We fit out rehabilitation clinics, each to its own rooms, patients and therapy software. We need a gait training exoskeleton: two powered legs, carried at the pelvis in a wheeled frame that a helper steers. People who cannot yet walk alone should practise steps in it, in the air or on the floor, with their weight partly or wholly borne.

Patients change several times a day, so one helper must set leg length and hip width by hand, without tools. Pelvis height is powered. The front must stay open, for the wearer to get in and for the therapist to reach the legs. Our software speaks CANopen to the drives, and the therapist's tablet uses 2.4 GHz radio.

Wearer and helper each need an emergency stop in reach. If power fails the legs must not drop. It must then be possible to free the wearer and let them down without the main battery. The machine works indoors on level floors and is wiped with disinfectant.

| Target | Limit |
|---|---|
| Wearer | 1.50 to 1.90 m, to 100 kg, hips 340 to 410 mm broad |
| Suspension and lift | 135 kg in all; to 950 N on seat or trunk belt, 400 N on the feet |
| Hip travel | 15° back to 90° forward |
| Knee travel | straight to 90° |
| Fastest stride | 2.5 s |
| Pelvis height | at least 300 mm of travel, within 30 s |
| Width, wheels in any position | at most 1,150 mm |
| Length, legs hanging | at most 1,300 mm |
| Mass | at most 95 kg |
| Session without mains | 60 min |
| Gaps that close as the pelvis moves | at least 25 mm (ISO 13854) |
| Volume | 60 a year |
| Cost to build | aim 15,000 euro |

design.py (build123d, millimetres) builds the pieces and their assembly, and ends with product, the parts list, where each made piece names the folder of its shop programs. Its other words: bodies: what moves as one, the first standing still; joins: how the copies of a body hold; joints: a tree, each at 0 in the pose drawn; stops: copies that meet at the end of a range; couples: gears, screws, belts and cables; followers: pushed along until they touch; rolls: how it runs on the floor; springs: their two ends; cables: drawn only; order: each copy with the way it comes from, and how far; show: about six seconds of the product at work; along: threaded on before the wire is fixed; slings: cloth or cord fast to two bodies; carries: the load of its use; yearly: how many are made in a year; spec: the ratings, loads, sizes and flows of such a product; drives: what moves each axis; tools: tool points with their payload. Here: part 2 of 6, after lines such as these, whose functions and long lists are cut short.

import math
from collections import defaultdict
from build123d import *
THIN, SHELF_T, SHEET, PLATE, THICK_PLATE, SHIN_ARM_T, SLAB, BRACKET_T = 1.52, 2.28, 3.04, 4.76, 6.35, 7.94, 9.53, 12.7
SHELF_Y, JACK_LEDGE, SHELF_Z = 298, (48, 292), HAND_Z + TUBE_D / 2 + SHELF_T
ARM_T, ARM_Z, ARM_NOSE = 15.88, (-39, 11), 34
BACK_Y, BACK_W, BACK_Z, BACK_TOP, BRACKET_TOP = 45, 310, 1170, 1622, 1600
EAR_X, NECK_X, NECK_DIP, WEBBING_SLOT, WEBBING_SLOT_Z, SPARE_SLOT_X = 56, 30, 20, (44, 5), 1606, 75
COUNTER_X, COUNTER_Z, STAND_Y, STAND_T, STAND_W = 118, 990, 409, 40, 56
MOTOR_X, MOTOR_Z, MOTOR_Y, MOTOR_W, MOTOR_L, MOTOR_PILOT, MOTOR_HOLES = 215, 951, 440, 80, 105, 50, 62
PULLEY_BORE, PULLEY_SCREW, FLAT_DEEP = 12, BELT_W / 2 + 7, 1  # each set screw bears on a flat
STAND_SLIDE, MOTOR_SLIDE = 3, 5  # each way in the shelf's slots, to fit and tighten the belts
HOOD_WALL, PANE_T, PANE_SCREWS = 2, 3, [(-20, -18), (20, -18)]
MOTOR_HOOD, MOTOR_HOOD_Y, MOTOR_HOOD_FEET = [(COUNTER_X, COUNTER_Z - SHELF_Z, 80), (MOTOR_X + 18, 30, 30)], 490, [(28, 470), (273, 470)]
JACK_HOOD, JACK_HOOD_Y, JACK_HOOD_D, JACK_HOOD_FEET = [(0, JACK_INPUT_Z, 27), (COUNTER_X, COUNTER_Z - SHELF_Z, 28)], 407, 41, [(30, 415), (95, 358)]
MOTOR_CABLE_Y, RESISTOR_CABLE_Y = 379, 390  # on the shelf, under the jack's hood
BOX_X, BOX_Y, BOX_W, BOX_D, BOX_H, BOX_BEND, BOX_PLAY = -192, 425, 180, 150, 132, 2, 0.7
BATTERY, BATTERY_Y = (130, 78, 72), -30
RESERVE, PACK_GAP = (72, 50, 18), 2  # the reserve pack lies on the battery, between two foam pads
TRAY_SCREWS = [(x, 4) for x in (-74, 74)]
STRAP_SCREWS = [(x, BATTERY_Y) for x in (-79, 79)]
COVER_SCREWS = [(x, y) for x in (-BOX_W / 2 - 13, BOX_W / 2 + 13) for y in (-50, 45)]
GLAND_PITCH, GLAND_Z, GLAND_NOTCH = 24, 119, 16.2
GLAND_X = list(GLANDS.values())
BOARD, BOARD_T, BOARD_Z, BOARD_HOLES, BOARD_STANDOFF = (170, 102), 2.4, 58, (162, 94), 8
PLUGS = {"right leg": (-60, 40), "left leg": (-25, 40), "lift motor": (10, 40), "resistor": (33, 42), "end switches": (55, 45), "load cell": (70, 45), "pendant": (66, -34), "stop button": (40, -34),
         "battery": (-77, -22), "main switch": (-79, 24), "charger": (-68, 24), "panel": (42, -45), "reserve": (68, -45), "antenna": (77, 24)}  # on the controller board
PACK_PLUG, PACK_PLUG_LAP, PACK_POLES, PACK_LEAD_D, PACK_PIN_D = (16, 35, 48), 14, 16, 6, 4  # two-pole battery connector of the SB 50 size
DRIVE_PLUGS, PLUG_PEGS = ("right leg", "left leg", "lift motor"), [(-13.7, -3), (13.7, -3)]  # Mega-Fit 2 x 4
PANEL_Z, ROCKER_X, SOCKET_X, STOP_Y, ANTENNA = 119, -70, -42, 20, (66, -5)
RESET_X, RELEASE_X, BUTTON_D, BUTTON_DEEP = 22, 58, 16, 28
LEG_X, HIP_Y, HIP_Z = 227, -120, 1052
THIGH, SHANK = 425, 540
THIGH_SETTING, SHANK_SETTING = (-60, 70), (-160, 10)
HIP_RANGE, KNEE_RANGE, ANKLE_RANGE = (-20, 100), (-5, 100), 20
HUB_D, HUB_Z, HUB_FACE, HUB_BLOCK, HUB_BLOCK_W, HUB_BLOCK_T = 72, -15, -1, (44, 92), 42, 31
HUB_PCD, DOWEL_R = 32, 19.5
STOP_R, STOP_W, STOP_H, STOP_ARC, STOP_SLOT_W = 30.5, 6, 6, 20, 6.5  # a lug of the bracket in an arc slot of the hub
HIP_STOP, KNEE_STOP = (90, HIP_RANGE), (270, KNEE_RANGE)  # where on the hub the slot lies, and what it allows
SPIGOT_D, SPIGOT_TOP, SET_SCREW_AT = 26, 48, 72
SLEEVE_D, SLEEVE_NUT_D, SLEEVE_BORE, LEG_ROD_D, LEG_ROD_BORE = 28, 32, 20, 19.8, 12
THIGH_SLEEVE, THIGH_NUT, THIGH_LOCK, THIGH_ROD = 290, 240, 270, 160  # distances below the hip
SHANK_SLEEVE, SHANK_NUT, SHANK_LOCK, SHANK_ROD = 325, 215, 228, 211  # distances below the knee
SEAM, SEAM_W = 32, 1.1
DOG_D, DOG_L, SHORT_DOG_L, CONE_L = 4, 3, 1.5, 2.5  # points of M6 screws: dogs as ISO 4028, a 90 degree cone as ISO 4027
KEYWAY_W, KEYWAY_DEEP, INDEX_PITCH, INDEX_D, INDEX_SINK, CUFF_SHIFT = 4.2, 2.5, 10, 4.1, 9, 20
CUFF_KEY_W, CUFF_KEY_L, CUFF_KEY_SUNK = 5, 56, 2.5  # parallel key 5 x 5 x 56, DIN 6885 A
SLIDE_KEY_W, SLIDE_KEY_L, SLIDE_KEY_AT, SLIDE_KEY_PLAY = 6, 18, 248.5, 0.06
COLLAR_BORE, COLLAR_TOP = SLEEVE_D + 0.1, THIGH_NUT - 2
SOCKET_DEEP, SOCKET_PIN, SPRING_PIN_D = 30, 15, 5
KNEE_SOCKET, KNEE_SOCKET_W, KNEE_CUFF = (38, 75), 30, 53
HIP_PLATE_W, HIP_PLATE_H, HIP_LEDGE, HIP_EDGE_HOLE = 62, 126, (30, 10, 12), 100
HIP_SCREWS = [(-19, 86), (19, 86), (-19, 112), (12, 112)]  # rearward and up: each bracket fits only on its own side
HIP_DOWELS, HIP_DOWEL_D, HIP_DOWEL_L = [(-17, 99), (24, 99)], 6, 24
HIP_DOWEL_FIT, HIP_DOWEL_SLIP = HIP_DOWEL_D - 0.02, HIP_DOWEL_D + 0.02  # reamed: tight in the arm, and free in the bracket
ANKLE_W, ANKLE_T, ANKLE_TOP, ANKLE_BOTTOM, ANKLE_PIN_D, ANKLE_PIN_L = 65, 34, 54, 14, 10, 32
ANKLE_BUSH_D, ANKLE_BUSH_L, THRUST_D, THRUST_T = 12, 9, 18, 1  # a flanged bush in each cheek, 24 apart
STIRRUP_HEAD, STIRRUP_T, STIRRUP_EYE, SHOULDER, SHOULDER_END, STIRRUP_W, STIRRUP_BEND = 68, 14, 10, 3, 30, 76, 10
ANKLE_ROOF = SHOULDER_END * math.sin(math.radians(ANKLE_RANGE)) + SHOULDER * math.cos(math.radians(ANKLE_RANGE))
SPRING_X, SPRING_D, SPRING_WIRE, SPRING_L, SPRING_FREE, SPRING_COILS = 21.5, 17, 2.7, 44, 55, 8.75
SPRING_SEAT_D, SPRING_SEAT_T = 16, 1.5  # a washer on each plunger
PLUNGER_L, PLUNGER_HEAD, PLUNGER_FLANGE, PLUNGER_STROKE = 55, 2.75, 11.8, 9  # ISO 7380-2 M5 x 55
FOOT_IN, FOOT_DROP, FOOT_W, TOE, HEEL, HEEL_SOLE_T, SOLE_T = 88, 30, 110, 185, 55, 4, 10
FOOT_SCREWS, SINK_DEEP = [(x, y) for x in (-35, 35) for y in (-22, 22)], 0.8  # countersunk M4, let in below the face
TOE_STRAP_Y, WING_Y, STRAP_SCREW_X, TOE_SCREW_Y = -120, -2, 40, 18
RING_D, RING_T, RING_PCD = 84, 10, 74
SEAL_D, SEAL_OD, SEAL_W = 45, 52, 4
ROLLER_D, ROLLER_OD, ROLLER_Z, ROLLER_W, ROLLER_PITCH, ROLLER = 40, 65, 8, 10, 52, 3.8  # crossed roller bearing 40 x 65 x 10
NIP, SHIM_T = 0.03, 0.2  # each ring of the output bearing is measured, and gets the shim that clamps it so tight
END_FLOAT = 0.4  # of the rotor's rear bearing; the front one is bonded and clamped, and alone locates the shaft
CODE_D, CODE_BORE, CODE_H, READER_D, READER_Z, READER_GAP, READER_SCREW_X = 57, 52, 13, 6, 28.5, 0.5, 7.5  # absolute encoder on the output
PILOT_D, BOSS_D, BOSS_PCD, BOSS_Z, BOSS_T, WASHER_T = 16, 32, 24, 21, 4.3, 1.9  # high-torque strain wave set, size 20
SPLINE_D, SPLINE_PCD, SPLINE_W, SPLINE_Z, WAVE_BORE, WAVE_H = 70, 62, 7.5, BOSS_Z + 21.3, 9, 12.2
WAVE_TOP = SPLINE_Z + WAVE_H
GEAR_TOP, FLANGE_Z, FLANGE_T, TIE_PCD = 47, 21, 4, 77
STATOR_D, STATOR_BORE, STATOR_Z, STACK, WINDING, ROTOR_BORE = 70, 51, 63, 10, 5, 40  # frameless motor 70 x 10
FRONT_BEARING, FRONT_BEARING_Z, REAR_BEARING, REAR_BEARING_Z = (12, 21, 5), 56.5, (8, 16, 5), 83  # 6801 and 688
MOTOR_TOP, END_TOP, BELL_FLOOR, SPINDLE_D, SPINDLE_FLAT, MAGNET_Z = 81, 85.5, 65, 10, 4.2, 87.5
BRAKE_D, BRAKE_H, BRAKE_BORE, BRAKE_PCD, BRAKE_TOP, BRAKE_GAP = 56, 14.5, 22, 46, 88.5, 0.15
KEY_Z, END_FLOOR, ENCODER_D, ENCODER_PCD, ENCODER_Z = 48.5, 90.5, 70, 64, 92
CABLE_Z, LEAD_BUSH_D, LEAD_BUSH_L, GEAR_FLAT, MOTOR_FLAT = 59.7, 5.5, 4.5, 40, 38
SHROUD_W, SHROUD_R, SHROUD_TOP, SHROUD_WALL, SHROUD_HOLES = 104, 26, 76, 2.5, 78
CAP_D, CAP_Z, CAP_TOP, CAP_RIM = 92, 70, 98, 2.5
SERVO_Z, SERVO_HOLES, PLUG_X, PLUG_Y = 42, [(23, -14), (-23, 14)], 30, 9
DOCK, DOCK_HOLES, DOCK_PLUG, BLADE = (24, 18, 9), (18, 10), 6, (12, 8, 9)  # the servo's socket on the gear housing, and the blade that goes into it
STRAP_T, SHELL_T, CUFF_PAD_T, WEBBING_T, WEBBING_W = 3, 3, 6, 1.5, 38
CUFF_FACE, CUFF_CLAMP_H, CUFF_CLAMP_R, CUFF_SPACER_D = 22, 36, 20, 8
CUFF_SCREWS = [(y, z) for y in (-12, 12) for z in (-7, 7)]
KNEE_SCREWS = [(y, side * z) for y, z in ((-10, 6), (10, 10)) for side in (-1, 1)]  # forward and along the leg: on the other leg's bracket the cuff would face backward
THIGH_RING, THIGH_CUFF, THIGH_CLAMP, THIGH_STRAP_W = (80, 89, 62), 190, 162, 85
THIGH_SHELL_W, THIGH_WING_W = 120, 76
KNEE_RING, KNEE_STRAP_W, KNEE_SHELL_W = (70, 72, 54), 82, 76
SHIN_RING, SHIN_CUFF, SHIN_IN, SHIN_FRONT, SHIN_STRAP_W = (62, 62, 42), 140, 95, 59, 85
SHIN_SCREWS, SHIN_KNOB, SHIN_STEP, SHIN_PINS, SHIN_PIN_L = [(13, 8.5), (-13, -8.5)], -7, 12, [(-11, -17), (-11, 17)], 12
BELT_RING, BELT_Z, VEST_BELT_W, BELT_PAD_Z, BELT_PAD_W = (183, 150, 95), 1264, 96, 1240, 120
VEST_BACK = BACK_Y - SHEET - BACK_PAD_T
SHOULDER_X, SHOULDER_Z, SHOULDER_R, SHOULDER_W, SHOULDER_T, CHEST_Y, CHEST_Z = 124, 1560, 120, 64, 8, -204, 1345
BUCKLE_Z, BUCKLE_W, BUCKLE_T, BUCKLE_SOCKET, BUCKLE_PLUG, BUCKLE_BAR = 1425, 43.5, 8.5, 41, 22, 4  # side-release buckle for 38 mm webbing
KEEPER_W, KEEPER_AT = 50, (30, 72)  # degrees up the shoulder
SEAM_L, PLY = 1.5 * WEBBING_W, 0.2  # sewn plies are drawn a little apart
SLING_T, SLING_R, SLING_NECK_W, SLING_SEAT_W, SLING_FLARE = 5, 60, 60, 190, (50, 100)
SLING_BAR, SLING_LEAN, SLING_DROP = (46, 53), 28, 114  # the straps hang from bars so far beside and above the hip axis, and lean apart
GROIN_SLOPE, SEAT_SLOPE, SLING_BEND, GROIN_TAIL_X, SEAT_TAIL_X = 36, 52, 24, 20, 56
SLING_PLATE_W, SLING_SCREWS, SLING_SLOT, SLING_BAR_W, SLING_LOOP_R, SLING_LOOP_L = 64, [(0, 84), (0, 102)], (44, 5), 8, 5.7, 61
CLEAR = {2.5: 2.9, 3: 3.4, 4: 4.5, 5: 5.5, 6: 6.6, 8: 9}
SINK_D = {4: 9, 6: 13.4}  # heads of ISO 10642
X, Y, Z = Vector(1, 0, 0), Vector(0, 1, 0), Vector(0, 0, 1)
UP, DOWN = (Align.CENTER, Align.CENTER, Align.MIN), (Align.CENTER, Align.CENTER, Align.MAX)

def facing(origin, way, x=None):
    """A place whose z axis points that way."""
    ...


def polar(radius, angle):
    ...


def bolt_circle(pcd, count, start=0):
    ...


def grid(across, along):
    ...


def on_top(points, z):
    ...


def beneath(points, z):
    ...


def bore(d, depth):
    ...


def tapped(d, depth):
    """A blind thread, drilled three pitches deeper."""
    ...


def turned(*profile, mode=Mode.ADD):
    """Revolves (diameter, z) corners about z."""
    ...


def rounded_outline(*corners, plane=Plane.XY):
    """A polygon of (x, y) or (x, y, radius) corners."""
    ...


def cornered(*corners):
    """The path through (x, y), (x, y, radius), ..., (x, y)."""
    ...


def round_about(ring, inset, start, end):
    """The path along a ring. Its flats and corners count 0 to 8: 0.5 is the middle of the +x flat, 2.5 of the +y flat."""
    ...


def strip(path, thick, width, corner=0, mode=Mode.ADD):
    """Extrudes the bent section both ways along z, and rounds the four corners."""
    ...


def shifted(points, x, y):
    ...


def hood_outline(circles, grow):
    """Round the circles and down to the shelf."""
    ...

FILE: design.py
def hood(circles, depth, room, rear, feet):
    """x is the product's, y points up from the shelf and z forward from the rear face."""
    places = [facing((x, HOOD_WALL, rear - y), Y, X) for x, y in feet]
    extrude(hood_outline(circles, HOOD_WALL), depth, dir=Z)
    with Locations(places):
        Box(18, 18, HOOD_WALL, align=DOWN)
    extrude(hood_outline(circles, 0).moved(Pos(0, 0, HOOD_WALL)), room, dir=Z, mode=Mode.SUBTRACT)
    with Locations(places):
        bore(CLEAR[4], HOOD_WALL)


def make_motor_belt_hood():
    depth = MOTOR_HOOD_Y - STAND_Y - STAND_T
    with BuildPart() as guard:
        hood(MOTOR_HOOD, depth, depth, MOTOR_HOOD_Y, MOTOR_HOOD_FEET)
    return guard.part


def make_jack_belt_hood():
    with BuildPart() as guard:
        hood(JACK_HOOD, JACK_HOOD_D, JACK_HOOD_D - 2 * HOOD_WALL, JACK_HOOD_Y, JACK_HOOD_FEET)
        for (x, height, _), z, width in zip(JACK_HOOD, (JACK_HOOD_D - HOOD_WALL, 0), (PULLEY_BORE + 3, PULLEY_BORE + 3 + 2 * STAND_SLIDE)):
            with BuildSketch(Plane.XY.offset(z)):  # it drops over the two shafts
                with Locations((x, 0)):
                    SlotCenterToCenter(2 * height, width, rotation=90)
            extrude(amount=HOOD_WALL, mode=Mode.SUBTRACT)
        with BuildSketch(Plane.YZ):  # two cables pass under it
            for y, width in ((MOTOR_CABLE_Y, 9), (RESISTOR_CABLE_Y, 7)):
                with Locations((0, JACK_HOOD_Y - y)):
                    SlotOverall(2 * width, width)
        extrude(amount=2 * COUNTER_X, both=True, mode=Mode.SUBTRACT)
    return guard.part


def make_belt_pane():
    """Closes the hood's front, and keeps the stand's rear bearing in."""
    height = COUNTER_Z - SHELF_Z
    with BuildPart() as pane:
        with BuildSketch():
            add(hood_outline(MOTOR_HOOD, -STAND_SLIDE - 0.5))
            Rectangle(4 * MOTOR_X, 2 * 8, mode=Mode.SUBTRACT)
            with Locations((MOTOR_X, MOTOR_Z - SHELF_Z)):
                SlotCenterToCenter(2 * (MOTOR_SLIDE + STAND_SLIDE), PULLEY_BORE + 3, mode=Mode.SUBTRACT)
        extrude(amount=PANE_T)
        with Locations((COUNTER_X, height)):
            Hole(25 / 2)
            with Locations(PANE_SCREWS):
                Hole(CLEAR[4] / 2)
    return pane.part


BOX_R = BOX_BEND + THIN
TRAY = cornered((-BOX_D / 2, BOX_H), (-BOX_D / 2, 0, BOX_R), (BOX_D / 2, 0, BOX_R), (BOX_D / 2, BOX_H))


def hat(half, height, foot):
    """The path of a hat section round a room of that half width and height."""
    return cornered((-half - foot, 0), (-half, 0, BOX_R), (-half, height, BOX_BEND), (half, height, BOX_BEND), (half, 0, BOX_R), (half + foot, 0))


COVER = hat(BOX_W / 2 + BOX_PLAY, BOX_H + BOX_PLAY, 19)
BATTERY_STRAP = hat(BATTERY[0] / 2 + BOX_BEND, BATTERY[2] + RESERVE[2] + 2 * PACK_GAP, 19)


def make_tray():
    """x points rearward and y up; z is the product's x."""
    with BuildPart() as tray:
        strip(TRAY, THIN, BOX_W)
        with Locations([facing((y, THIN, x), Y) for x, y in TRAY_SCREWS + STRAP_SCREWS]):
            bore(CLEAR[4], THIN)
        with BuildSketch(Plane.YZ.offset(-BOX_D / 2)):  # each cable drops into its notch with gland and plug on it
            with Locations([(BOX_H, x) for x in GLAND_X]):
                SlotCenterToCenter(2 * (BOX_H - GLAND_Z), GLAND_NOTCH)
        extrude(amount=THIN, mode=Mode.SUBTRACT)
        with Locations([facing((BOX_D / 2, BOARD_Z + z, x), X) for x, z in grid(*BOARD_HOLES)]):
            bore(CLEAR[3], THIN)
        with Locations(facing((BOX_D / 2, PANEL_Z, SOCKET_X), X)):
            bore(8.2, THIN)
        with Locations([facing((BOX_D / 2, PANEL_Z, x), X) for x in (RESET_X, RELEASE_X)]):
            bore(BUTTON_D + 0.2, THIN)
        with Locations(facing((BOX_D / 2, PANEL_Z, ROCKER_X), X, Z)):  # cut-out of a 21 x 15 rocker switch
            Box(19.2, 12.9, THIN, align=DOWN, mode=Mode.SUBTRACT)
    return tray.part


def make_cover():
    """y points up and z forward."""
    with BuildPart() as cover:
        strip(COVER, THIN, BOX_D, 4)
        with Locations([facing((x, THIN, -y), Y) for x, y in COVER_SCREWS]):
            bore(CLEAR[4], THIN)
        with Locations(facing((0, BOX_H + 2 * THIN, -STOP_Y), Y)):  # 22 mm stop button
            bore(22.3, 3 * THIN)
        with Locations(facing((ANTENNA[0], BOX_H + 2 * THIN, -ANTENNA[1]), Y)):
            bore(8.2, 3 * THIN)
        with BuildSketch(Plane.YZ):
            with Locations((56, 0)):
                with GridLocations(9, 1, 4, 1):
                    SlotOverall(70, 4, rotation=90)
        extrude(amount=BOX_W, both=True, mode=Mode.SUBTRACT)
    return cover.part


def make_battery_strap():
    with BuildPart() as strap:
        strip(BATTERY_STRAP, THIN, 30, 4)
        with Locations([facing((x, THIN, 0), Y) for x, _ in STRAP_SCREWS]):
            bore(CLEAR[4], THIN)
    return strap.part


def make_controller_board():
    with BuildPart() as board:
        Box(*BOARD, BOARD_T, align=UP)
        with Locations(grid(*BOARD_HOLES)):
            Hole(1.6)
        with Locations([peg for name in DRIVE_PLUGS for peg in shifted(PLUG_PEGS, *PLUGS[name])]):
            Hole(1.5)
        with Locations(shifted([(0, -PACK_POLES / 2), (0, PACK_POLES / 2)], *PLUGS["battery"])):
            Hole(PACK_PIN_D / 2)
    return board.part


# ---------------------------------------------------------------- joint drive
ROLLER_TOP = ROLLER_Z + ROLLER_W
SHIM_Z, CODE_TOP = ROLLER_Z - SHIM_T, ROLLER_TOP + CODE_H + 1
RING_SCREWS, HUB_SCREWS, BOSS_SCREWS = bolt_circle(RING_PCD, 8, 22.5), bolt_circle(HUB_PCD, 8, 22.5), bolt_circle(BOSS_PCD, 8)
SPLINE_SCREWS, TIE_SCREWS = bolt_circle(SPLINE_PCD, 16), bolt_circle(TIE_PCD, 4, 45)
BRAKE_SCREWS, ENCODER_SCREWS = bolt_circle(BRAKE_PCD, 3, 30), bolt_circle(ENCODER_PCD, 3, 30)
DOCK_SCREWS = [(side * DOCK_HOLES[0] / 2, SERVO_Z - DOCK_HOLES[1] / 2) for side in (-1, 1)]
GEAR_BORE = [(SPLINE_D + 1, GEAR_TOP), (SPLINE_D, GEAR_TOP - 0.5), (SPLINE_D, SPLINE_Z), (54, SPLINE_Z), (54, CODE_TOP), (59, CODE_TOP), (59, ROLLER_TOP - NIP), (ROLLER_OD, ROLLER_TOP - NIP), (ROLLER_OD, RING_T + 0.5), (ROLLER_OD + 1, RING_T)]


def make_gear_housing():
    with BuildPart() as housing:
        turned(*GEAR_BORE, (RING_D, RING_T), (RING_D, GEAR_TOP))
        with BuildSketch(Plane.XY.offset(FLANGE_Z)):
            RectangleRounded(SHROUD_W, SHROUD_W, SHROUD_R)
            Circle(RING_D / 2 - 1, mode=Mode.SUBTRACT)
        extrude(amount=FLANGE_T)
        with Locations(grid(SHROUD_HOLES, SHROUD_HOLES)):
            Hole(3.8 / 2)
        with Locations(beneath(RING_SCREWS, RING_T)):
            tapped(3, 6.5)
        with Locations(on_top(SPLINE_SCREWS, SPLINE_Z)):
            tapped(3, 7.5)
        with Locations(on_top(TIE_SCREWS, GEAR_TOP)):
            tapped(3, 7.5)
        with Locations((0, GEAR_FLAT, FLANGE_Z + FLANGE_T)):  # a flat for the read head and the servo's socket
            Box(RING_D, RING_D, GEAR_TOP, align=(Align.CENTER, Align.MIN, Align.MIN), mode=Mode.SUBTRACT)
        with Locations(facing((0, GEAR_FLAT, READER_Z), Y)):
            bore(READER_D, GEAR_FLAT / 2)
        with Locations([facing((x, GEAR_FLAT, z), Y) for x, z in [*DOCK_SCREWS, (READER_SCREW_X, READER_Z)]]):
            tapped(2.5, 5)
    return housing.part


PILOT, PILOT_LOW, PILOT_HIGH = PILOT_D - 0.04, HUB_FACE - 3, BOSS_Z + 3
OUTPUT_FLANGE = [(0, PILOT_LOW), (PILOT - 1, PILOT_LOW), (PILOT, PILOT_LOW + 0.5), (PILOT, HUB_FACE), (SEAL_D - 0.6, HUB_FACE), (SEAL_D, HUB_FACE + 0.5), (SEAL_D, ROLLER_Z - 1), (SEAL_D - 0.6, SHIM_Z), (ROLLER_D, SHIM_Z),
                 (ROLLER_D, ROLLER_TOP - 0.5), (ROLLER_D - 1, ROLLER_TOP - NIP), (PILOT, ROLLER_TOP - NIP), (PILOT, PILOT_HIGH - 0.5), (PILOT - 1, PILOT_HIGH), (0, PILOT_HIGH)]


def make_output_flange():
    with BuildPart() as flange:
        turned(*OUTPUT_FLANGE)
        with Locations(beneath(HUB_SCREWS, HUB_FACE)):
            tapped(5, 8.5)
        with Locations(beneath([(0, -DOWEL_R)], HUB_FACE)):
            bore(3, 4.5)
            bore(2.8, 6)
        with Locations(on_top(BOSS_SCREWS, ROLLER_TOP - NIP)):
            tapped(5, 8.5)
    return flange.part


CLAMP_RING = [(PILOT_D + 0.5, ROLLER_TOP), (SEAL_D, ROLLER_TOP), (SEAL_D, BOSS_Z - 1), (BOSS_D, BOSS_Z - 1), (BOSS_D, BOSS_Z), (PILOT_D + 0.5, BOSS_Z)]


def make_clamp_ring():
    """Holds the output bearing's inner ring, spaces the flexspline and carries the code ring."""
    with BuildPart() as ring:
        turned(*CLAMP_RING)
        with Locations(BOSS_SCREWS):
            Hole(CLEAR[5] / 2)
    return ring.part


def make_flexspline_washer():
    with BuildPart() as washer:
        Cylinder(BOSS_D / 2, WASHER_T, align=UP)
        Hole(PILOT_D / 2)
        with Locations(BOSS_SCREWS):
            Hole(CLEAR[5] / 2)
    return washer.part


BOSS_TOP = FRONT_BEARING_Z + FRONT_BEARING[2]
MOTOR_HOUSING = [(RING_D, GEAR_TOP), (RING_D, MOTOR_TOP), (STATOR_D + 1, MOTOR_TOP), (STATOR_D + 0.05, MOTOR_TOP - 0.5), (STATOR_D + 0.05, STATOR_Z), (STATOR_D - 2, STATOR_Z), (STATOR_D - 2, BOSS_TOP),
                 (FRONT_BEARING[1] + 0.6, BOSS_TOP), (FRONT_BEARING[1] + 0.02, BOSS_TOP - 0.3), (FRONT_BEARING[1] + 0.02, FRONT_BEARING_Z), (18.6, FRONT_BEARING_Z), (18.6, WAVE_TOP + 0.5), (24, WAVE_TOP + 0.5), (24, WAVE_TOP - 1),
                 (SPLINE_D + 0.02, WAVE_TOP - 1), (SPLINE_D + 0.02, GEAR_TOP + 0.5), (SPLINE_D + 1, GEAR_TOP)]


def make_motor_housing():
    with BuildPart() as housing:
        turned(*MOTOR_HOUSING)
        with BuildSketch(Plane.XY.offset(BOSS_TOP)):  # room for the end winding
            Circle(STATOR_D / 2 - 1)
            Circle(14, mode=Mode.SUBTRACT)
        extrude(amount=-FRONT_BEARING[2], mode=Mode.SUBTRACT)
        with Locations((0, MOTOR_FLAT, GEAR_TOP)):  # way for the encoder and brake leads
            Box(RING_D, RING_D, MOTOR_TOP, align=(Align.CENTER, Align.MIN, Align.MIN), mode=Mode.SUBTRACT)
        with Locations(TIE_SCREWS):
            Hole(CLEAR[3] / 2)
        with Locations(facing((0, MOTOR_FLAT, CABLE_Z), Y)):
            bore(LEAD_BUSH_D, 8)
    return housing.part


ROTOR_SHAFT = [(0, SPLINE_Z + 0.2), (WAVE_BORE - 0.6, SPLINE_Z + 0.2), (WAVE_BORE - 0.02, SPLINE_Z + 0.5), (WAVE_BORE - 0.02, WAVE_TOP + 0.3), (FRONT_BEARING[0] - 0.6, WAVE_TOP + 0.3), (FRONT_BEARING[0], WAVE_TOP + 0.6), (FRONT_BEARING[0], BOSS_TOP),
               (14.5, BOSS_TOP), (14.5, STATOR_Z - 1), (ROTOR_BORE + 3, STATOR_Z - 1), (ROTOR_BORE + 3, STATOR_Z), (ROTOR_BORE - 0.03, STATOR_Z), (ROTOR_BORE - 0.03, STATOR_Z + STACK - 0.4), (ROTOR_BORE - 0.8, STATOR_Z + STACK),
               (SPINDLE_D, STATOR_Z + STACK), (SPINDLE_D, REAR_BEARING_Z), (REAR_BEARING[0], REAR_BEARING_Z), (REAR_BEARING[0], MAGNET_Z + 0.7), (REAR_BEARING[0] - 0.6, MAGNET_Z + 1), (0, MAGNET_Z + 1)]


def make_rotor_shaft():
    with BuildPart() as shaft:
        turned(*ROTOR_SHAFT)
        with BuildSketch(Plane.XY.offset(STATOR_Z + STACK)):  # the bell, round the shoulder for the brake's hub
            Circle(ROTOR_BORE / 2 - 2)
            Circle(SPINDLE_D / 2 + 2, mode=Mode.SUBTRACT)
        extrude(amount=BELL_FLOOR - STATOR_Z - STACK, mode=Mode.SUBTRACT)
        with Locations((0, SPINDLE_FLAT, STATOR_Z + STACK)):  # the flat that drives the hub
            Box(SPINDLE_D, SPINDLE_D, BRAKE_H, align=(Align.CENTER, Align.MIN, Align.MIN), mode=Mode.SUBTRACT)
        with BuildSketch(Plane((0, WAVE_BORE / 2 - 1.8, KEY_Z), x_dir=Z, z_dir=Y)):  # parallel key 3 x 3 x 8
            SlotOverall(8.1, 3)
        extrude(amount=3, mode=Mode.SUBTRACT)
        with Locations(facing((0, 0, SPLINE_Z + 0.2), -Z)):
            tapped(3, 7.5)
        with Locations((0, 0, MAGNET_Z + 1)):
            bore(6.1, 1)
    return shaft.part


REAR_SEAT = REAR_BEARING_Z + REAR_BEARING[2] + END_FLOAT
END_SPIGOT, BRAKE_ROOM = MOTOR_TOP - 2, BRAKE_D + 2
END_PLATE = [(BRAKE_ROOM + 0.6, END_SPIGOT), (STATOR_D - 1, END_SPIGOT), (STATOR_D, END_SPIGOT + 0.5), (STATOR_D, MOTOR_TOP), (RING_D, MOTOR_TOP), (RING_D, END_TOP), (ENCODER_D, END_TOP), (ENCODER_D, ENCODER_Z),
             (BRAKE_ROOM, ENCODER_Z), (BRAKE_ROOM, END_FLOOR), (13.6, END_FLOOR), (13.6, REAR_SEAT), (REAR_BEARING[1], REAR_SEAT), (REAR_BEARING[1], REAR_BEARING_Z + 0.3), (REAR_BEARING[1] + 0.6, REAR_BEARING_Z),
             (BRAKE_ROOM, REAR_BEARING_Z), (BRAKE_ROOM, END_SPIGOT + 0.3)]


def make_end_plate():
    """A cup: the brake hangs in it round the rear bearing's hub, and the encoder board lies on its rim."""
    with BuildPart() as plate:
        turned(*END_PLATE)
        with BuildSketch(Plane.XY.offset(REAR_BEARING_Z)):
            Circle(BRAKE_ROOM / 2)
            Circle(BRAKE_BORE / 2 - 0.05, mode=Mode.SUBTRACT)
        extrude(amount=BRAKE_TOP - REAR_BEARING_Z, mode=Mode.SUBTRACT)
        with BuildSketch(Plane.XY.offset(ENCODER_Z)):  # room for the encoder's plug and the leads
            with Locations((0, 35)):
                RectangleRounded(16, 36, 4)
        extrude(amount=END_SPIGOT - ENCODER_Z, mode=Mode.SUBTRACT)
        with Locations(TIE_SCREWS):
            Hole(CLEAR[3] / 2)
        with Locations(BRAKE_SCREWS):
            Hole(CLEAR[2.5] / 2)
        with Locations(on_top(ENCODER_SCREWS, ENCODER_Z)):
            tapped(2.5, 5)
    return plate.part


def make_encoder_board():
    with BuildPart() as board:
        Cylinder(ENCODER_D / 2, 1.6, align=UP)
        with Locations(ENCODER_SCREWS):
            Hole(2.7 / 2)
        with Locations(BRAKE_SCREWS):  # round their heads
            Hole(5.3 / 2)
    return board.part


SHROUD_Z = FLANGE_Z + FLANGE_T


def make_shroud():
    lip, wall = CAP_Z + CAP_RIM, SHROUD_WALL
    with BuildPart() as room:
        with BuildSketch(Plane.XY.offset(SHROUD_Z)):
            RectangleRounded(SHROUD_W - 2 * wall, SHROUD_W - 2 * wall, SHROUD_R - wall)
        extrude(amount=lip - SHROUD_Z)
        turned((0, SHROUD_Z), (124, SHROUD_Z), (124, lip - 12), (CAP_D + 4.6, lip), (0, lip), mode=Mode.INTERSECT)
        with Locations(on_top(grid(SHROUD_HOLES + 2, SHROUD_HOLES + 2), SHROUD_Z)):  # screw bosses
            Cylinder(6, lip - SHROUD_Z, align=UP, mode=Mode.SUBTRACT)
        with Locations([facing((x, SHROUD_W / 2, SERVO_Z + z), Y) for x, z in SERVO_HOLES]):
            Cylinder(3.6, 6.5, align=DOWN, mode=Mode.SUBTRACT)
    with BuildPart() as shroud:
        with BuildSketch(Plane.XY.offset(SHROUD_Z)):
            RectangleRounded(SHROUD_W, SHROUD_W, SHROUD_R)
        extrude(amount=SHROUD_TOP - SHROUD_Z)
        turned((0, SHROUD_Z), (130, SHROUD_Z), (130, SHROUD_TOP - 14), (CAP_D + 6, SHROUD_TOP), (0, SHROUD_TOP), mode=Mode.INTERSECT)
        add(room.part, mode=Mode.SUBTRACT)
        Hole(CAP_D / 2 + 0.3)
        with Locations(beneath(grid(SHROUD_HOLES, SHROUD_HOLES), SHROUD_Z)):
            bore(2.8, 12)
        with Locations([facing((x, SHROUD_W / 2, SERVO_Z + z), Y) for x, z in SERVO_HOLES]):
            bore(2.3, 8)
        with BuildSketch(Plane((0, SHROUD_W / 2, 0), x_dir=-X, z_dir=Y)):  # the servo's blade passes to its socket
            with Locations((0, SERVO_Z)):
                RectangleRounded(BLADE[0] + 4, BLADE[1] + 4, 2)
        extrude(amount=-2 * wall, mode=Mode.SUBTRACT)
        with BuildSketch(Plane.XZ.offset(SHROUD_W / 2)):  # cooling slots underneath
            with Locations((0, SERVO_Z + 2)):
                with GridLocations(8, 1, 6, 1):
                    SlotOverall(34, 3.5, rotation=90)
        extrude(amount=-2 * wall, mode=Mode.SUBTRACT)
    return shroud.part


def make_cap():
    inside, roof = RING_D + 0.6, CAP_TOP - 2.4
    with BuildPart() as cap:
        turned((inside, CAP_Z), (CAP_D + 4, CAP_Z), (CAP_D + 4, CAP_Z + CAP_RIM), (CAP_D, CAP_Z + CAP_RIM), (CAP_D, CAP_TOP), (0, CAP_TOP), (0, roof), (inside, roof))
        fillet(cap.edges().group_by(Axis.Z)[-1].filter_by(GeomType.CIRCLE), 4)
        turned((62, CAP_TOP), (62, CAP_TOP - 0.8), (66, CAP_TOP - 0.8), (66, CAP_TOP), mode=Mode.SUBTRACT)
        with BuildSketch(Plane.XY.offset(END_TOP)):  # ribs that stand on the end plate
            with PolarLocations(inside / 2 - 1, 4):
                Rectangle(5, 2)
        extrude(amount=roof - END_TOP)
        with Locations([facing((*polar(CAP_D / 2 + 1, angle), z), (*polar(1, angle), 0)) for angle in (-15, -9, -3, 3, 9, 15) for z in (82, 86.5, 91)]):
            bore(2.4, 5.5)
    return cap.part


# ---------------------------------------------------------------- links
def arc_slot(middle, span, width, z):
    """On the stops' circle."""
    with BuildSketch(Plane.XY.offset(z)) as slot:
        with BuildLine():
            arc = CenterArc((0, 0), STOP_R, middle - span / 2, span)
        SlotArc(arc, width)
    return slot.sketch


def link_ring(stop, turn):
    """Bores the ring that holds a drive by its output bearing. Its lug lies in the middle of the hub's slot when the joint is in the middle of its range."""
    slot, (low, high) = stop
    turned((0, 0), (SEAL_OD, 0), (SEAL_OD, SEAL_W), (SEAL_D + 3, SEAL_W), (SEAL_D + 3, ROLLER_Z - 1), (59, ROLLER_Z - 1), (59, SHIM_Z), (ROLLER_OD, SHIM_Z), (ROLLER_OD, RING_T), (0, RING_T), mode=Mode.SUBTRACT)
    with Locations(beneath(RING_SCREWS, 0)):
        bore(6.2, 3.2)
        bore(CLEAR[3], RING_T)
    extrude(arc_slot(slot + turn * (low + high) / 2, STOP_ARC, STOP_W, 0), STOP_H, dir=-Z)


def handed(side, points):
    return [(side * x, y) for x, y in points]


def make_hip_bracket(side=1):
    with BuildPart() as bracket:
        with BuildSketch() as outline:
            with Locations((0, HIP_PLATE_H / 2)):
                RectangleRounded(HIP_PLATE_W, HIP_PLATE_H, 10)
            Circle(RING_D / 2)
            fillet(outline.vertices().filter_by_position(Axis.Y, 10, RING_D / 2), 15)
        extrude(amount=RING_T)
        with Locations((0, RING_D / 2, 0)):  # the ledge over the hub
            Box(*HIP_LEDGE, align=(Align.CENTER, Align.MIN, Align.MAX))
        link_ring(HIP_STOP, -side)
        with Locations(handed(side, HIP_SCREWS)):
            Hole(CLEAR[6] / 2)
        with Locations(handed(side, HIP_DOWELS)):
            Hole(HIP_DOWEL_SLIP / 2)
        with Locations(facing((-side * HIP_PLATE_W / 2, HIP_EDGE_HOLE, RING_T / 2), -side * X)):
            tapped(4, 6)
    return bracket.part


def make_right_hip_bracket():
    return make_hip_bracket(-1)


def make_knee_bracket(side=1):
    (low, high), half = KNEE_SOCKET, KNEE_SOCKET_W / 2
    with BuildPart() as bracket:
        with BuildSketch() as outline:
            Rectangle(KNEE_SOCKET_W, high, align=(Align.CENTER, Align.MIN))
            Circle(RING_D / 2)
            fillet(outline.vertices().filter_by_position(Axis.Y, 10, RING_D / 2), 7)
        extrude(amount=RING_T)
        for start, depth in ((low, -CUFF_FACE), (RING_D / 2 + 1, half)):
            with BuildSketch():
                with Locations((0, start)):
                    Rectangle(KNEE_SOCKET_W, high - start, align=(Align.CENTER, Align.MIN))
            extrude(amount=depth)
        link_ring(KNEE_STOP, side)
        with Locations(facing((0, high, 0), Y)):
            bore(LEG_ROD_D + 0.05, SOCKET_DEEP)
        with Locations(facing((half, high - SOCKET_DEEP + SOCKET_PIN, 0), X)):
            bore(SPRING_PIN_D, KNEE_SOCKET_W)
        with Locations(beneath([(-side * forward, KNEE_CUFF + up) for forward, up in KNEE_SCREWS], -CUFF_FACE)):
            tapped(4, 8.6)
    return bracket.part


def make_right_knee_bracket():
    return make_knee_bracket(-1)


def make_link_hub():
    """The top of a thigh or a shank, on a drive's output."""
    (near, far), half = HUB_BLOCK, HUB_BLOCK_W / 2
    with BuildPart() as hub:
        with BuildSketch(Plane.XY.offset(HUB_Z)) as outline:
            Rectangle(HUB_BLOCK_W, far, align=(Align.CENTER, Align.MAX))
            Circle(HUB_D / 2)
            fillet(outline.vertices().filter_by_position(Axis.Y, -HUB_D / 2, -10), 10)
            chamfer(outline.vertices().group_by(Axis.Y)[0], 5)
        extrude(amount=HUB_FACE - HUB_Z)
        with BuildSketch(Plane.XY.offset(HUB_Z)) as block:
            with Locations((0, -near)):
                Rectangle(HUB_BLOCK_W, far - near, align=(Align.CENTER, Align.MAX))
            chamfer(block.vertices().group_by(Axis.Y)[0], 5)
        extrude(amount=HUB_BLOCK_T)
        for middle, (low, high) in (HIP_STOP, KNEE_STOP):  # the lug meets a slot's end half a degree past the range, with 117 MPa at 107 N m
            extrude(arc_slot(middle, high - low + STOP_ARC, STOP_SLOT_W, HUB_FACE), STOP_H + HUB_FACE + 0.3, dir=-Z, mode=Mode.SUBTRACT)
        with Locations((0, 0, HUB_FACE)):
            bore(PILOT_D, 3.5)
            with Locations((0, -DOWEL_R)):
                bore(3, 4.5)
                bore(2.8, 6)
        with Locations(beneath(HUB_SCREWS, HUB_Z)):
            bore(9.5, 5.2)
            bore(CLEAR[5], HUB_FACE - HUB_Z)
        with Locations(facing((0, -far, 0), -Y)):
            bore(SPIGOT_D, far - SPIGOT_TOP)
        with Locations([facing((side * half, -SET_SCREW_AT, 0), side * X) for side in (-1, 1)]):
            bore(6, half)
    return hub.part


def make_hub_cover():
    with BuildPart() as cover:
        Cylinder(HUB_D / 2 - 1, THIN, align=UP)
    return cover.part


def sleeve_profile(end, *swell):
    """From the spigot down, with z the distance below the joint. swell: the corners by which it widens to its end."""
    spigot, shoulder = SPIGOT_D - 0.05, HUB_BLOCK[1]
    return [(SLEEVE_BORE, SPIGOT_TOP + 0.5), (spigot - 1, SPIGOT_TOP + 0.5), (spigot, SPIGOT_TOP + 1), (spigot, shoulder), (SLEEVE_D, shoulder), *swell, (SLEEVE_NUT_D, end - 1), (SLEEVE_NUT_D - 2, end), (SLEEVE_BORE, end)]


THIGH_SEAM, SEAM_TOP_Z, SEAM_LOW_Z = THIGH_SLEEVE - SEAM, SHANK_SLEEVE - SEAM - SEAM_W / 2, SHANK_SLEEVE - SEAM + SEAM_W / 2
THIGH_PROFILE = sleeve_profile(THIGH_SLEEVE, (SLEEVE_D, THIGH_SEAM), (SLEEVE_NUT_D - 1, THIGH_SEAM), (SLEEVE_NUT_D, THIGH_SEAM + 0.5))

SHANK_PROFILE = sleeve_profile(SHANK_SLEEVE, (SLEEVE_D, SHANK_NUT - 2), (SLEEVE_NUT_D, SHANK_NUT), (SLEEVE_NUT_D, SEAM_TOP_Z), (SLEEVE_NUT_D - 1, SEAM_TOP_Z), (SLEEVE_NUT_D - 1, SEAM_LOW_Z), (SLEEVE_NUT_D, SEAM_LOW_Z))
KEY_COLLAR = [(COLLAR_BORE, COLLAR_TOP), (SLEEVE_NUT_D - 3, COLLAR_TOP), (SLEEVE_NUT_D, THIGH_NUT), (SLEEVE_NUT_D, THIGH_SEAM - 0.5), (SLEEVE_NUT_D - 1, THIGH_SEAM), (COLLAR_BORE + 1, THIGH_SEAM), (COLLAR_BORE, THIGH_SEAM - 0.5)]


def key_slot(way, floor, middle, length, width):
    """Along z, from its floor so far off the axis outward."""
    with BuildSketch(Plane(way * floor + Z * middle, x_dir=Z, z_dir=way)) as slot:
        SlotOverall(length, width)
    extrude(slot.sketch, SLEEVE_D / 2, mode=Mode.SUBTRACT)


def sleeve(profile, lock, cuff, outward, key):
    """The cuff clamp slides on a key, and the point of its screw takes one of five holes on an outward side."""
    with BuildPart() as tube:
        turned(*profile)
        with Locations([facing(way * (SLEEVE_NUT_D / 2) + Z * lock, way) for way in (X, -X)]):  # wing screw and stop screw
            bore(6, SLEEVE_NUT_D / 2)
        with Locations(facing((0, 0, SET_SCREW_AT), Z.cross(outward[0]))):  # the hub's two dog screws clock it
            Hole(DOG_D / 2)
        with Locations([facing(way * (SLEEVE_D / 2) + Z * (cuff + shift), way) for way in outward for shift in range(-CUFF_SHIFT, CUFF_SHIFT + 1, INDEX_PITCH)]):
            CounterSinkHole(INDEX_D / 2, 6 / 2, SLEEVE_D / 4, 90)
        key_slot(key, SLEEVE_D / 2 - CUFF_KEY_SUNK, cuff, CUFF_KEY_L, CUFF_KEY_W - 0.03)
    return tube.part


def make_thigh_sleeve():
    with BuildPart() as tube:
        add(sleeve(THIGH_PROFILE, THIGH_LOCK, THIGH_CLAMP, (Y, -Y), X))
        for way in (Y, -Y):
            key_slot(way, SLEEVE_BORE / 2 - 1, SLIDE_KEY_AT, SLIDE_KEY_L, SLIDE_KEY_W - 0.03)
    return tube.part


def make_key_collar():
    with BuildPart() as collar:
        turned(*KEY_COLLAR)
    return collar.part


def make_shank_sleeve():
    return sleeve(SHANK_PROFILE, SHANK_LOCK, SHIN_CUFF, (X,), -X)


THIGH_ROD_END, SHANK_ROD_END = THIGH - KNEE_SOCKET[1] + SOCKET_DEEP, SHANK - ANKLE_TOP + SOCKET_DEEP
KEYWAY_FLOOR, SLIDE_WAY_W = LEG_ROD_D / 2 - KEYWAY_DEEP, SLIDE_KEY_W + SLIDE_KEY_PLAY
SLIDE_WAY = THIGH_ROD - SLIDE_KEY_W, SLIDE_KEY_AT + SLIDE_KEY_L / 2 - THIGH_SETTING[0] + 1  # open at the rod's top, so that the rod goes in past the keys


def leg_rod(start, end, lock, setting):
    """z is the distance below the joint above. The wing screw's cone draws into the nearest of a row of countersinks.
    On the other side a fixed stop screw runs in a keyway, whose ends keep the rod in its sleeve."""
    low, high = setting
    turned((LEG_ROD_BORE, start), (LEG_ROD_D, start), (LEG_ROD_D, end), (LEG_ROD_BORE, end))
    key_slot(-X, KEYWAY_FLOOR, lock - (low + high) / 2, high - low + KEYWAY_W, KEYWAY_W)
    with Locations([facing((LEG_ROD_D / 2, 0, lock - shift), X) for shift in range(low, high + 1, INDEX_PITCH)]):
        CounterSinkHole(INDEX_D / 2, INDEX_SINK / 2, LEG_ROD_D / 2, 90)
    with Locations(facing((0, 0, end - SOCKET_PIN), X)):
        Hole(SPRING_PIN_D / 2)


def make_thigh_rod():
    with BuildPart() as rod:
        leg_rod(THIGH_ROD, THIGH_ROD_END, THIGH_LOCK, THIGH_SETTING)
        for way in (Y, -Y):
            key_slot(way, KEYWAY_FLOOR, sum(SLIDE_WAY) / 2, SLIDE_WAY[1] - SLIDE_WAY[0], SLIDE_WAY_W)
    return rod.part


def make_shank_rod():
    with BuildPart() as rod:
        leg_rod(SHANK_ROD, SHANK_ROD_END, SHANK_LOCK, SHANK_SETTING)
        with Locations([facing((0, 0, SHANK_SLEEVE + 8 + k * INDEX_PITCH), Y) for k in range(7)]):  # the length is counted off these
            Hole(3 / 2)
    return rod.part


CUFF_KEYWAY_W, CUFF_KEYWAY_TO = CUFF_KEY_W + 0.05, SLEEVE_D / 2 + CUFF_KEY_W - CUFF_KEY_SUNK + 0.2


def make_cuff_clamp():
    """x points outward and y forward. A key takes the twist, behind on a thigh and inboard on a shank, with 62 MPa at 72 N m; a screw on the outer side sets the height."""
    r = CUFF_CLAMP_R
    with BuildPart() as clamp:
        extrude(rounded_outline((-CUFF_FACE, -r, 2), (9, -r, 12), (CUFF_FACE, -7, 4), (CUFF_FACE, 7, 4), (9, r, 12), (-CUFF_FACE, r, 2)), CUFF_CLAMP_H / 2, both=True)
        Hole(SLEEVE_D / 2 + 0.05)
        with Locations(Rot(0, 0, 180), Rot(0, 0, 270)):
            Box(CUFF_KEYWAY_TO, CUFF_KEYWAY_W, CUFF_CLAMP_H, align=(Align.MIN, Align.CENTER, Align.CENTER), mode=Mode.SUBTRACT)
        with Locations(facing((CUFF_FACE, 0, 0), X)):
            bore(6, CUFF_FACE)
        with Locations([facing((-CUFF_FACE, y, z), -X) for y, z in CUFF_SCREWS]):
            tapped(4, 9.3)
    return clamp.part


ARM_FRONT = SHIN_FRONT + THICK_PLATE + SHIN_ARM_T
SHIN_ARM = cornered((-CUFF_FACE, -CUFF_CLAMP_R), (-CUFF_FACE, ARM_FRONT, 39 + SHIN_ARM_T), (-SHIN_IN - 18, ARM_FRONT))


def make_shin_arm():
    """x points outward from the sleeve and y forward. The knee's 107 N m bend it with 140 MPa."""
    neck, head = CUFF_CLAMP_H / 2, 26
    with BuildPart() as arm:
        strip(SHIN_ARM, SHIN_ARM_T, 2 * head)
        extrude(rounded_outline((0, -neck), (0, neck), (-70, neck), (-80, head - 1), (-120, head - 1), (-120, 1 - head), (-80, 1 - head), (-70, -neck), plane=Plane.XZ), 2 * ARM_FRONT, both=True, mode=Mode.INTERSECT)
        with Locations([facing((-CUFF_FACE, y, z), X) for y, z in CUFF_SCREWS]):
            bore(CLEAR[4], SHIN_ARM_T)
        with Locations(facing((SHIN_KNOB - SHIN_IN, ARM_FRONT, 0), Y)):
            bore(CLEAR[5], SHIN_ARM_T)
        with Locations([facing((x - SHIN_IN, ARM_FRONT, z), Y) for x, z in SHIN_PINS]):
            bore(4, SHIN_ARM_T)
    return arm.part


def make_shin_plate():
    """Slides inboard on the arm's two pins, away from the arm's bend, and the knob takes one of three threads."""
    with BuildPart() as plate:
        with BuildSketch():
            with Locations((-18, 0)):
                RectangleRounded(84, 54, 7)
            with Locations([(x + 2 * SHIN_STEP - 32, y) for x, y in SHIN_PINS]):
                SlotCenterToCenter(64, 4.8, mode=Mode.SUBTRACT)
        extrude(amount=THICK_PLATE)
        with Locations([(SHIN_KNOB + SHIN_STEP * k, 0) for k in range(3)]):
            Hole(5 / 2)
        with Locations([(x, -z) for x, z in SHIN_SCREWS]):
            Hole(4 / 2)
        with Locations((-38, 0)):
            with GridLocations(7, 1, 3, 1):
                Hole(2.5 / 2)
    return plate.part


FORK_W, SPRING_TOP = STIRRUP_T + 2 * THRUST_T + 0.2, SHOULDER + PLUNGER_HEAD + SPRING_SEAT_T + SPRING_L


def make_ankle_block():
    half = ANKLE_W / 2
    with BuildPart() as block:
        extrude(rounded_outline((-11, -ANKLE_BOTTOM, 5), (11, -ANKLE_BOTTOM, 5), (half, 9, 8), (half, ANKLE_TOP, 4), (-half, ANKLE_TOP, 4), (-half, 9, 8)), ANKLE_T / 2, both=True)
        with Locations((0, ANKLE_ROOF, 0)):  # the fork
            Box(2 * ANKLE_W, 2 * ANKLE_TOP, FORK_W, align=(Align.CENTER, Align.MAX, Align.CENTER), mode=Mode.SUBTRACT)
        with Locations([facing((x, -ANKLE_BOTTOM, 0), -Y) for x in (-SPRING_X, SPRING_X)]):  # spring wells
            bore(SPRING_D + 0.5, ANKLE_BOTTOM + SPRING_TOP)
            bore(CLEAR[5], ANKLE_BOTTOM + ANKLE_TOP)
        Hole(ANKLE_BUSH_D / 2)
        with Locations(facing((0, ANKLE_TOP, 0), Y)):
            bore(LEG_ROD_D + 0.05, SOCKET_DEEP)
        with Locations((0, ANKLE_TOP - SOCKET_DEEP + SOCKET_PIN)):
            Hole(SPRING_PIN_D / 2)
    return block.part


STIRRUP_Y, ANKLE_PIN_FIT = -FOOT_DROP - PLATE - THICK_PLATE, ANKLE_PIN_D - 0.02


def make_stirrup():
    """About the ankle pin: x points outward and y up. The plungers stand on its two shoulders, whose sloped ends meet the fork's roof flat."""
    head, half, cheek, toe, top = STIRRUP_HEAD / 2, STIRRUP_W / 2, STIRRUP_T / 2, -FOOT_IN - FOOT_W / 2, STIRRUP_Y + THICK_PLATE
    low, root = SHOULDER - (head - SHOULDER_END) * math.tan(math.radians(ANKLE_RANGE)), top + STIRRUP_BEND
    with BuildPart() as stirrup:
        extrude(rounded_outline((toe, STIRRUP_Y), (cheek, STIRRUP_Y, STIRRUP_BEND + STIRRUP_T), (cheek, 2 * STIRRUP_EYE), (-cheek, 2 * STIRRUP_EYE), (-cheek, top, STIRRUP_BEND), (toe, top)), half, both=True)
        with BuildSketch(Plane.YZ) as waste:
            Polygon((root, -half), (3 * STIRRUP_EYE, -half), (3 * STIRRUP_EYE, half), (root, half), (low, head), (SHOULDER, SHOULDER_END), (SHOULDER, -SHOULDER_END), (low, -head), align=None)
            Circle(STIRRUP_EYE, mode=Mode.SUBTRACT)
            fillet(waste.vertices().sort_by_distance((0, 0, 0))[:2], 2.5)
        extrude(amount=STIRRUP_T, both=True, mode=Mode.SUBTRACT)
        with Locations(facing((cheek, 0, 0), X)):
            bore(ANKLE_PIN_FIT, STIRRUP_T)
        with Locations([facing((x - FOOT_IN, STIRRUP_Y, y), -Y) for x, y in FOOT_SCREWS]):
            CounterSinkHole(CLEAR[4] / 2, SINK_D[4] / 2 + SINK_DEEP, THICK_PLATE + 1, 90)
    return stirrup.part


def make_ankle_spring():
    with BuildPart() as spring:
        Cylinder(SPRING_D / 2, SPRING_L, align=UP)
        Hole(SPRING_D / 2 - SPRING_WIRE)
    return spring.part


def sole_outline(front, back, front_r, back_r):
    return rounded_outline((-FOOT_W / 2, front, front_r), (FOOT_W / 2, front, front_r), (FOOT_W / 2, back, back_r), (-FOOT_W / 2, back, back_r))


FOOT_STRAP_SCREWS = [(side * STRAP_SCREW_X, y) for side in (-1, 1) for y in (WING_Y, TOE_STRAP_Y - TOE_SCREW_Y, TOE_STRAP_Y + TOE_SCREW_Y)]


def make_foot_plate():
    with BuildPart() as plate:
        extrude(sole_outline(-TOE, HEEL, 28, 24), PLATE)
        with Locations(FOOT_SCREWS + FOOT_STRAP_SCREWS):
            Hole(4 / 2)
    return plate.part


def make_fore_sole():
    with BuildPart() as sole:
        extrude(sole_outline(-TOE, -STIRRUP_W / 2 - 4, 28, 5), SOLE_T)
    return sole.part


def make_heel_sole():
    with BuildPart() as sole:
        extrude(sole_outline(-STIRRUP_W / 2, STIRRUP_W / 2, 8, 8), HEEL_SOLE_T)
        with Locations(FOOT_SCREWS):
            Hole(11 / 2)
    return sole.part


# ---------------------------------------------------------------- cuffs, straps and vest
# Each is (path, thickness, width, corner radius). Round a limb, x points outward and y forward.
LINING, SHIN_LINING, SIDE_LINING = STRAP_T + SHELL_T, STRAP_T + SHEET, STRAP_T + PLATE
FOOT_HALF, HEM = FOOT_W / 2, 2 * STRAP_T
LIFTER_Z, PAD_LOOP_H, KINK = SHOULDER_Z + WEBBING_T, 36, WEBBING_T
FOLD, KEEPER_X, KEEPER_H = KINK + WEBBING_T, SHOULDER_W / 2 + WEBBING_T, SHOULDER_T + WEBBING_T + 2.6
# A shoulder strap goes over the back plate's ear, forward through its slot, and is sewn back on itself
EAR, SLOT_Z = Vector(BACK_Y + WEBBING_T, BACK_TOP + 7), WEBBING_SLOT_Z + WEBBING_SLOT[1] / 2 - WEBBING_T
SLOPE = (Vector(-40, LIFTER_Z) - EAR).normalized()
UNDER_EAR = EAR + Z.cross(SLOPE) * (2 * WEBBING_T + PLY)
SEAM_TOP = UNDER_EAR + SLOPE * ((SLOT_Z - UNDER_EAR.Y) / SLOPE.Y)
BACK_LOOP = [tuple(SEAM_TOP + SLOPE * SEAM_L)[:2], (SEAM_TOP.X, SLOT_Z, FOLD), (EAR.X, SLOT_Z, FOLD), (EAR.X, EAR.Y, FOLD)]
# Round the buckle's bars, as (off the pad, up from the buckle's seam, radius): the strap wraps the middle bar, and its tail hangs down in front
ADJUSTER = [(1.5, 10, KINK), (6.5, 10, KINK), (6.5, 14, KINK), (1.7, 14, FOLD), (1.7, 24, FOLD), (10.2, 24, FOLD), (10.2, -120)]
BUCKLE_LOOP = [(0, -46 - SEAM_L), (0, -35.5, FOLD), (8, -35.5, FOLD), (8, -41.5, FOLD), (4.5, -46, KINK), (4.5, -46 - SEAM_L)]


def at_buckle(corners):
    return [(CHEST_Y - off, BUCKLE_Z + up, *radius) for off, up, *radius in corners]


# Across the wearer, in a sling strap's own plane: y = 0 on the two bars that it hangs from
ARM_IN = LEG_X - ARM_T
SLING_X, SLING_SEAM = ARM_IN - PLATE / 2, SLING_LOOP_L + BUCKLE_SOCKET - BUCKLE_BAR / 2


def sling_strap(slope, tail_x):
    """From tail to tail. Each end wraps its plug's middle bar, and runs back under the strap."""
    down, out = Vector(*polar(1, slope + 180)), Vector(*polar(1, slope - 90))
    seam = Vector(SLING_X, 0) + down * SLING_SEAM - out * BUCKLE_BAR
    turns = [(*tuple(seam + out * off + down * up)[:2], radius) for off, up, radius in ADJUSTER[:4]]
    floor, under = -SLING_DROP, -SLING_DROP - PLY
    bend, tail = (x + (level - y) / math.tan(math.radians(slope)) for (x, y, _), level in ((turns[0], floor), (turns[-1], under)))
    half = [(bend, floor, SLING_BEND), *turns, (tail, under, SLING_BEND + PLY), (tail_x, under)]
    return cornered(*[(-x, *rest) for x, *rest in reversed(half)], *half)


# Round a sling plate's bar and, so far down the seat strap's slope, round a buckle's; its ends lap and are sewn together
LOOP_START, LOOP_END = Vector(SLING_LOOP_L, SLING_LOOP_R).rotate(Axis.Z, SEAT_SLOPE + 180), SLING_LOOP_L + BUCKLE_BAR / 2 + WEBBING_T - FOLD
LOOP_TAPER = math.degrees(math.asin((WEBBING_T + PLY) / LOOP_END))
SLING_LOOP = (LOOP_START.X, LOOP_START.Y), SEAT_SLOPE, [(SLING_LOOP_L, 0), (SLING_LOOP_R, 180 + LOOP_TAPER), (LOOP_END, 0), (FOLD, 90 - LOOP_TAPER), (2 * (BUCKLE_BAR - FOLD), 0), (FOLD, 90), (SEAM_L, 0)]
# From the side, about the hip axis: the sling's ends lie on the middles of the two straps
SLING_END = Vector(*SLING_BAR) + Vector(*polar(SLING_DROP - WEBBING_T, SLING_LEAN - 90)) + Vector(*polar(WEBBING_W / 2, SLING_LEAN))
SLING = cornered((-SLING_END.X, SLING_END.Y), (0, SLING_END.Y - SLING_END.X * math.tan(math.radians(SLING_LEAN)), SLING_R), (SLING_END.X, SLING_END.Y))

BANDS = {
    "thigh strap": (round_about(THIGH_RING, 0, -4.8, 3.17), STRAP_T, THIGH_STRAP_W, 0),
    "thigh flap": (round_about(THIGH_RING, -STRAP_T, 1.3, 3.45), STRAP_T, THIGH_STRAP_W, 14),
    "thigh side shell": (round_about(THIGH_RING, STRAP_T, -2.4, 1.2), PLATE, THIGH_WING_W, 22),
    "thigh side pad": (round_about(THIGH_RING, SIDE_LINING, -3.5, 1.3), CUFF_PAD_T, 150, 16),
    "thigh front shell": (round_about(THIGH_RING, STRAP_T, 1.6, 3.4), SHELL_T, 136, 24),
    "thigh front pad": (round_about(THIGH_RING, LINING, 1.38, 3.62), CUFF_PAD_T, 160, 16),
    "knee strap": (round_about(KNEE_RING, 0, -5.4, 2.5), STRAP_T, KNEE_STRAP_W, 0),
    "knee flap": (round_about(KNEE_RING, -STRAP_T, 1.2, 2.95), STRAP_T, KNEE_STRAP_W, 10),
    "knee shell": (round_about(KNEE_RING, STRAP_T, -0.2, 2.7), PLATE, KNEE_SHELL_W, 14),
    "knee side pad": (round_about(KNEE_RING, SIDE_LINING, -0.4, 2.9), CUFF_PAD_T, KNEE_STRAP_W, 16),
    "knee inner pad": (round_about(KNEE_RING, STRAP_T, 3.05, 5.25), CUFF_PAD_T, 104, 16),
    "shin strap": (round_about(SHIN_RING, 0, -3.45, 4.45), STRAP_T, SHIN_STRAP_W, 0),
    "shin flap": (round_about(SHIN_RING, -STRAP_T, 3.6, 5.6), STRAP_T, SHIN_STRAP_W, 10),
    "shin shell": (round_about(SHIN_RING, STRAP_T, 1.45, 3.55), SHEET, 156, 22),
    "shin pad": (round_about(SHIN_RING, SHIN_LINING, 0.8, 4.2), CUFF_PAD_T, 215, 14),
    "toe strap": (cornered((30, 0), (FOOT_HALF, 0, HEM), (FOOT_HALF, 58, 46), (6, 58)), STRAP_T, 66, 0),
    "toe flap": (cornered((FOOT_HALF + STRAP_T, 2), (FOOT_HALF + STRAP_T, 58 + STRAP_T, 46 + STRAP_T), (-FOOT_HALF - STRAP_T, 58 + STRAP_T, 46 + STRAP_T), (-FOOT_HALF - STRAP_T, 2)), STRAP_T, 32, 8),
    "ankle wing": (cornered((30, 0), (FOOT_HALF, 0, HEM), (FOOT_HALF, 92)), STRAP_T, 52, 12),
    "heel strap": (cornered((FOOT_HALF + STRAP_T, -20), (FOOT_HALF + STRAP_T, HEEL + 22, 46), (-FOOT_HALF - STRAP_T, HEEL + 22, 46), (-FOOT_HALF - STRAP_T, -20)), STRAP_T, 40, 10),
    "instep strap": (cornered((FOOT_HALF - STRAP_T, 0), (FOOT_HALF - STRAP_T, 92, 48), (STRAP_T - FOOT_HALF, 92, 48), (STRAP_T - FOOT_HALF, 0)), STRAP_T, 42, 12),
    "belt": (round_about(BELT_RING, 0, -6.14, 1.84), STRAP_T, VEST_BELT_W, 0),
    "belt pad": (round_about(BELT_RING, STRAP_T, -5.1, 2.86), CUFF_PAD_T, BELT_PAD_W, 12),
    "belt flap": (round_about(BELT_RING, -STRAP_T, 2.45, 3.95), STRAP_T, VEST_BELT_W - 4, 14),  # laps each end of the belt by 115
    "belt tab": (round_about(BELT_RING, -STRAP_T, 2.58, 3.35), STRAP_T, VEST_BELT_W - 4, 14),
    "pad loop": (round_about(BELT_RING, STRAP_T - WEBBING_T, 1.72, 2.03), WEBBING_T, PAD_LOOP_H, 0),
    "groin strap": (sling_strap(GROIN_SLOPE, GROIN_TAIL_X), WEBBING_T, WEBBING_W, 0),
    "seat strap": (sling_strap(SEAT_SLOPE, SEAT_TAIL_X), WEBBING_T, WEBBING_W, 0),
    "sling loop": (SLING_LOOP, WEBBING_T, WEBBING_W, 0),
    "shoulder pad": (cornered((VEST_BACK, SHOULDER_Z - 70), (VEST_BACK, SHOULDER_Z, 24), (CHEST_Y, SHOULDER_Z, SHOULDER_R), (CHEST_Y, CHEST_Z)), SHOULDER_T, SHOULDER_W, 14),
    "shoulder webbing": (cornered(*BACK_LOOP, (-40, LIFTER_Z, 20), (CHEST_Y - WEBBING_T, LIFTER_Z, SHOULDER_R + WEBBING_T), *at_buckle(ADJUSTER)), WEBBING_T, WEBBING_W, 0),
    "buckle tab": (cornered(*at_buckle(BUCKLE_LOOP)), WEBBING_T, WEBBING_W, 0),
    "keeper": (cornered((PLY, -KEEPER_H), (KEEPER_X, -KEEPER_H, FOLD), (KEEPER_X, 2 * WEBBING_T, FOLD), (-KEEPER_X, 2 * WEBBING_T, FOLD), (-KEEPER_X, -KEEPER_H, FOLD), (0, -KEEPER_H)), WEBBING_T, KEEPER_W, 0),
}


def band(name, holes=(), d=CLEAR[4]):
    with BuildPart() as piece:
        strip(*BANDS[name])
        for place in holes:
            with Locations(place):
                bore(d, 2 * LINING)
    return piece.part


def loop_place(ring, inset, where):
    (x, y), heading, _ = round_about(ring, inset + PLY, where, where + 0.1)
    return facing((x, y, 0), (*polar(1, heading - 90), 0), (*polar(1, heading), 0))


STRAP_LOOPS = {"Thigh flap": loop_place(THIGH_RING, -STRAP_T, 3.2), "Knee flap": loop_place(KNEE_RING, -STRAP_T, 2.75), "Shin strap": loop_place(SHIN_RING, 0, 3.5)}
BOUND_PADS = ["Thigh side pad", "Thigh front pad", "Knee inner pad", "Shin pad", "Belt pad", "Shoulder pad"]
BOUND_STRAPS = ["Thigh strap", "Thigh flap", "Knee strap", "Knee flap", "Shin strap", "Shin flap", "Toe flap", "Instep strap", "Heel strap", "Belt", "Belt flap", "Belt tab"]
PRESSED_FLAT = {"Thigh strap": Plane((THIGH_RING[0], 0, 0), z_dir=-X), "Belt pad": Plane((0, STRAP_T - BELT_RING[1], 0), z_dir=Y)}  # by the cuff clamp and the belt plate
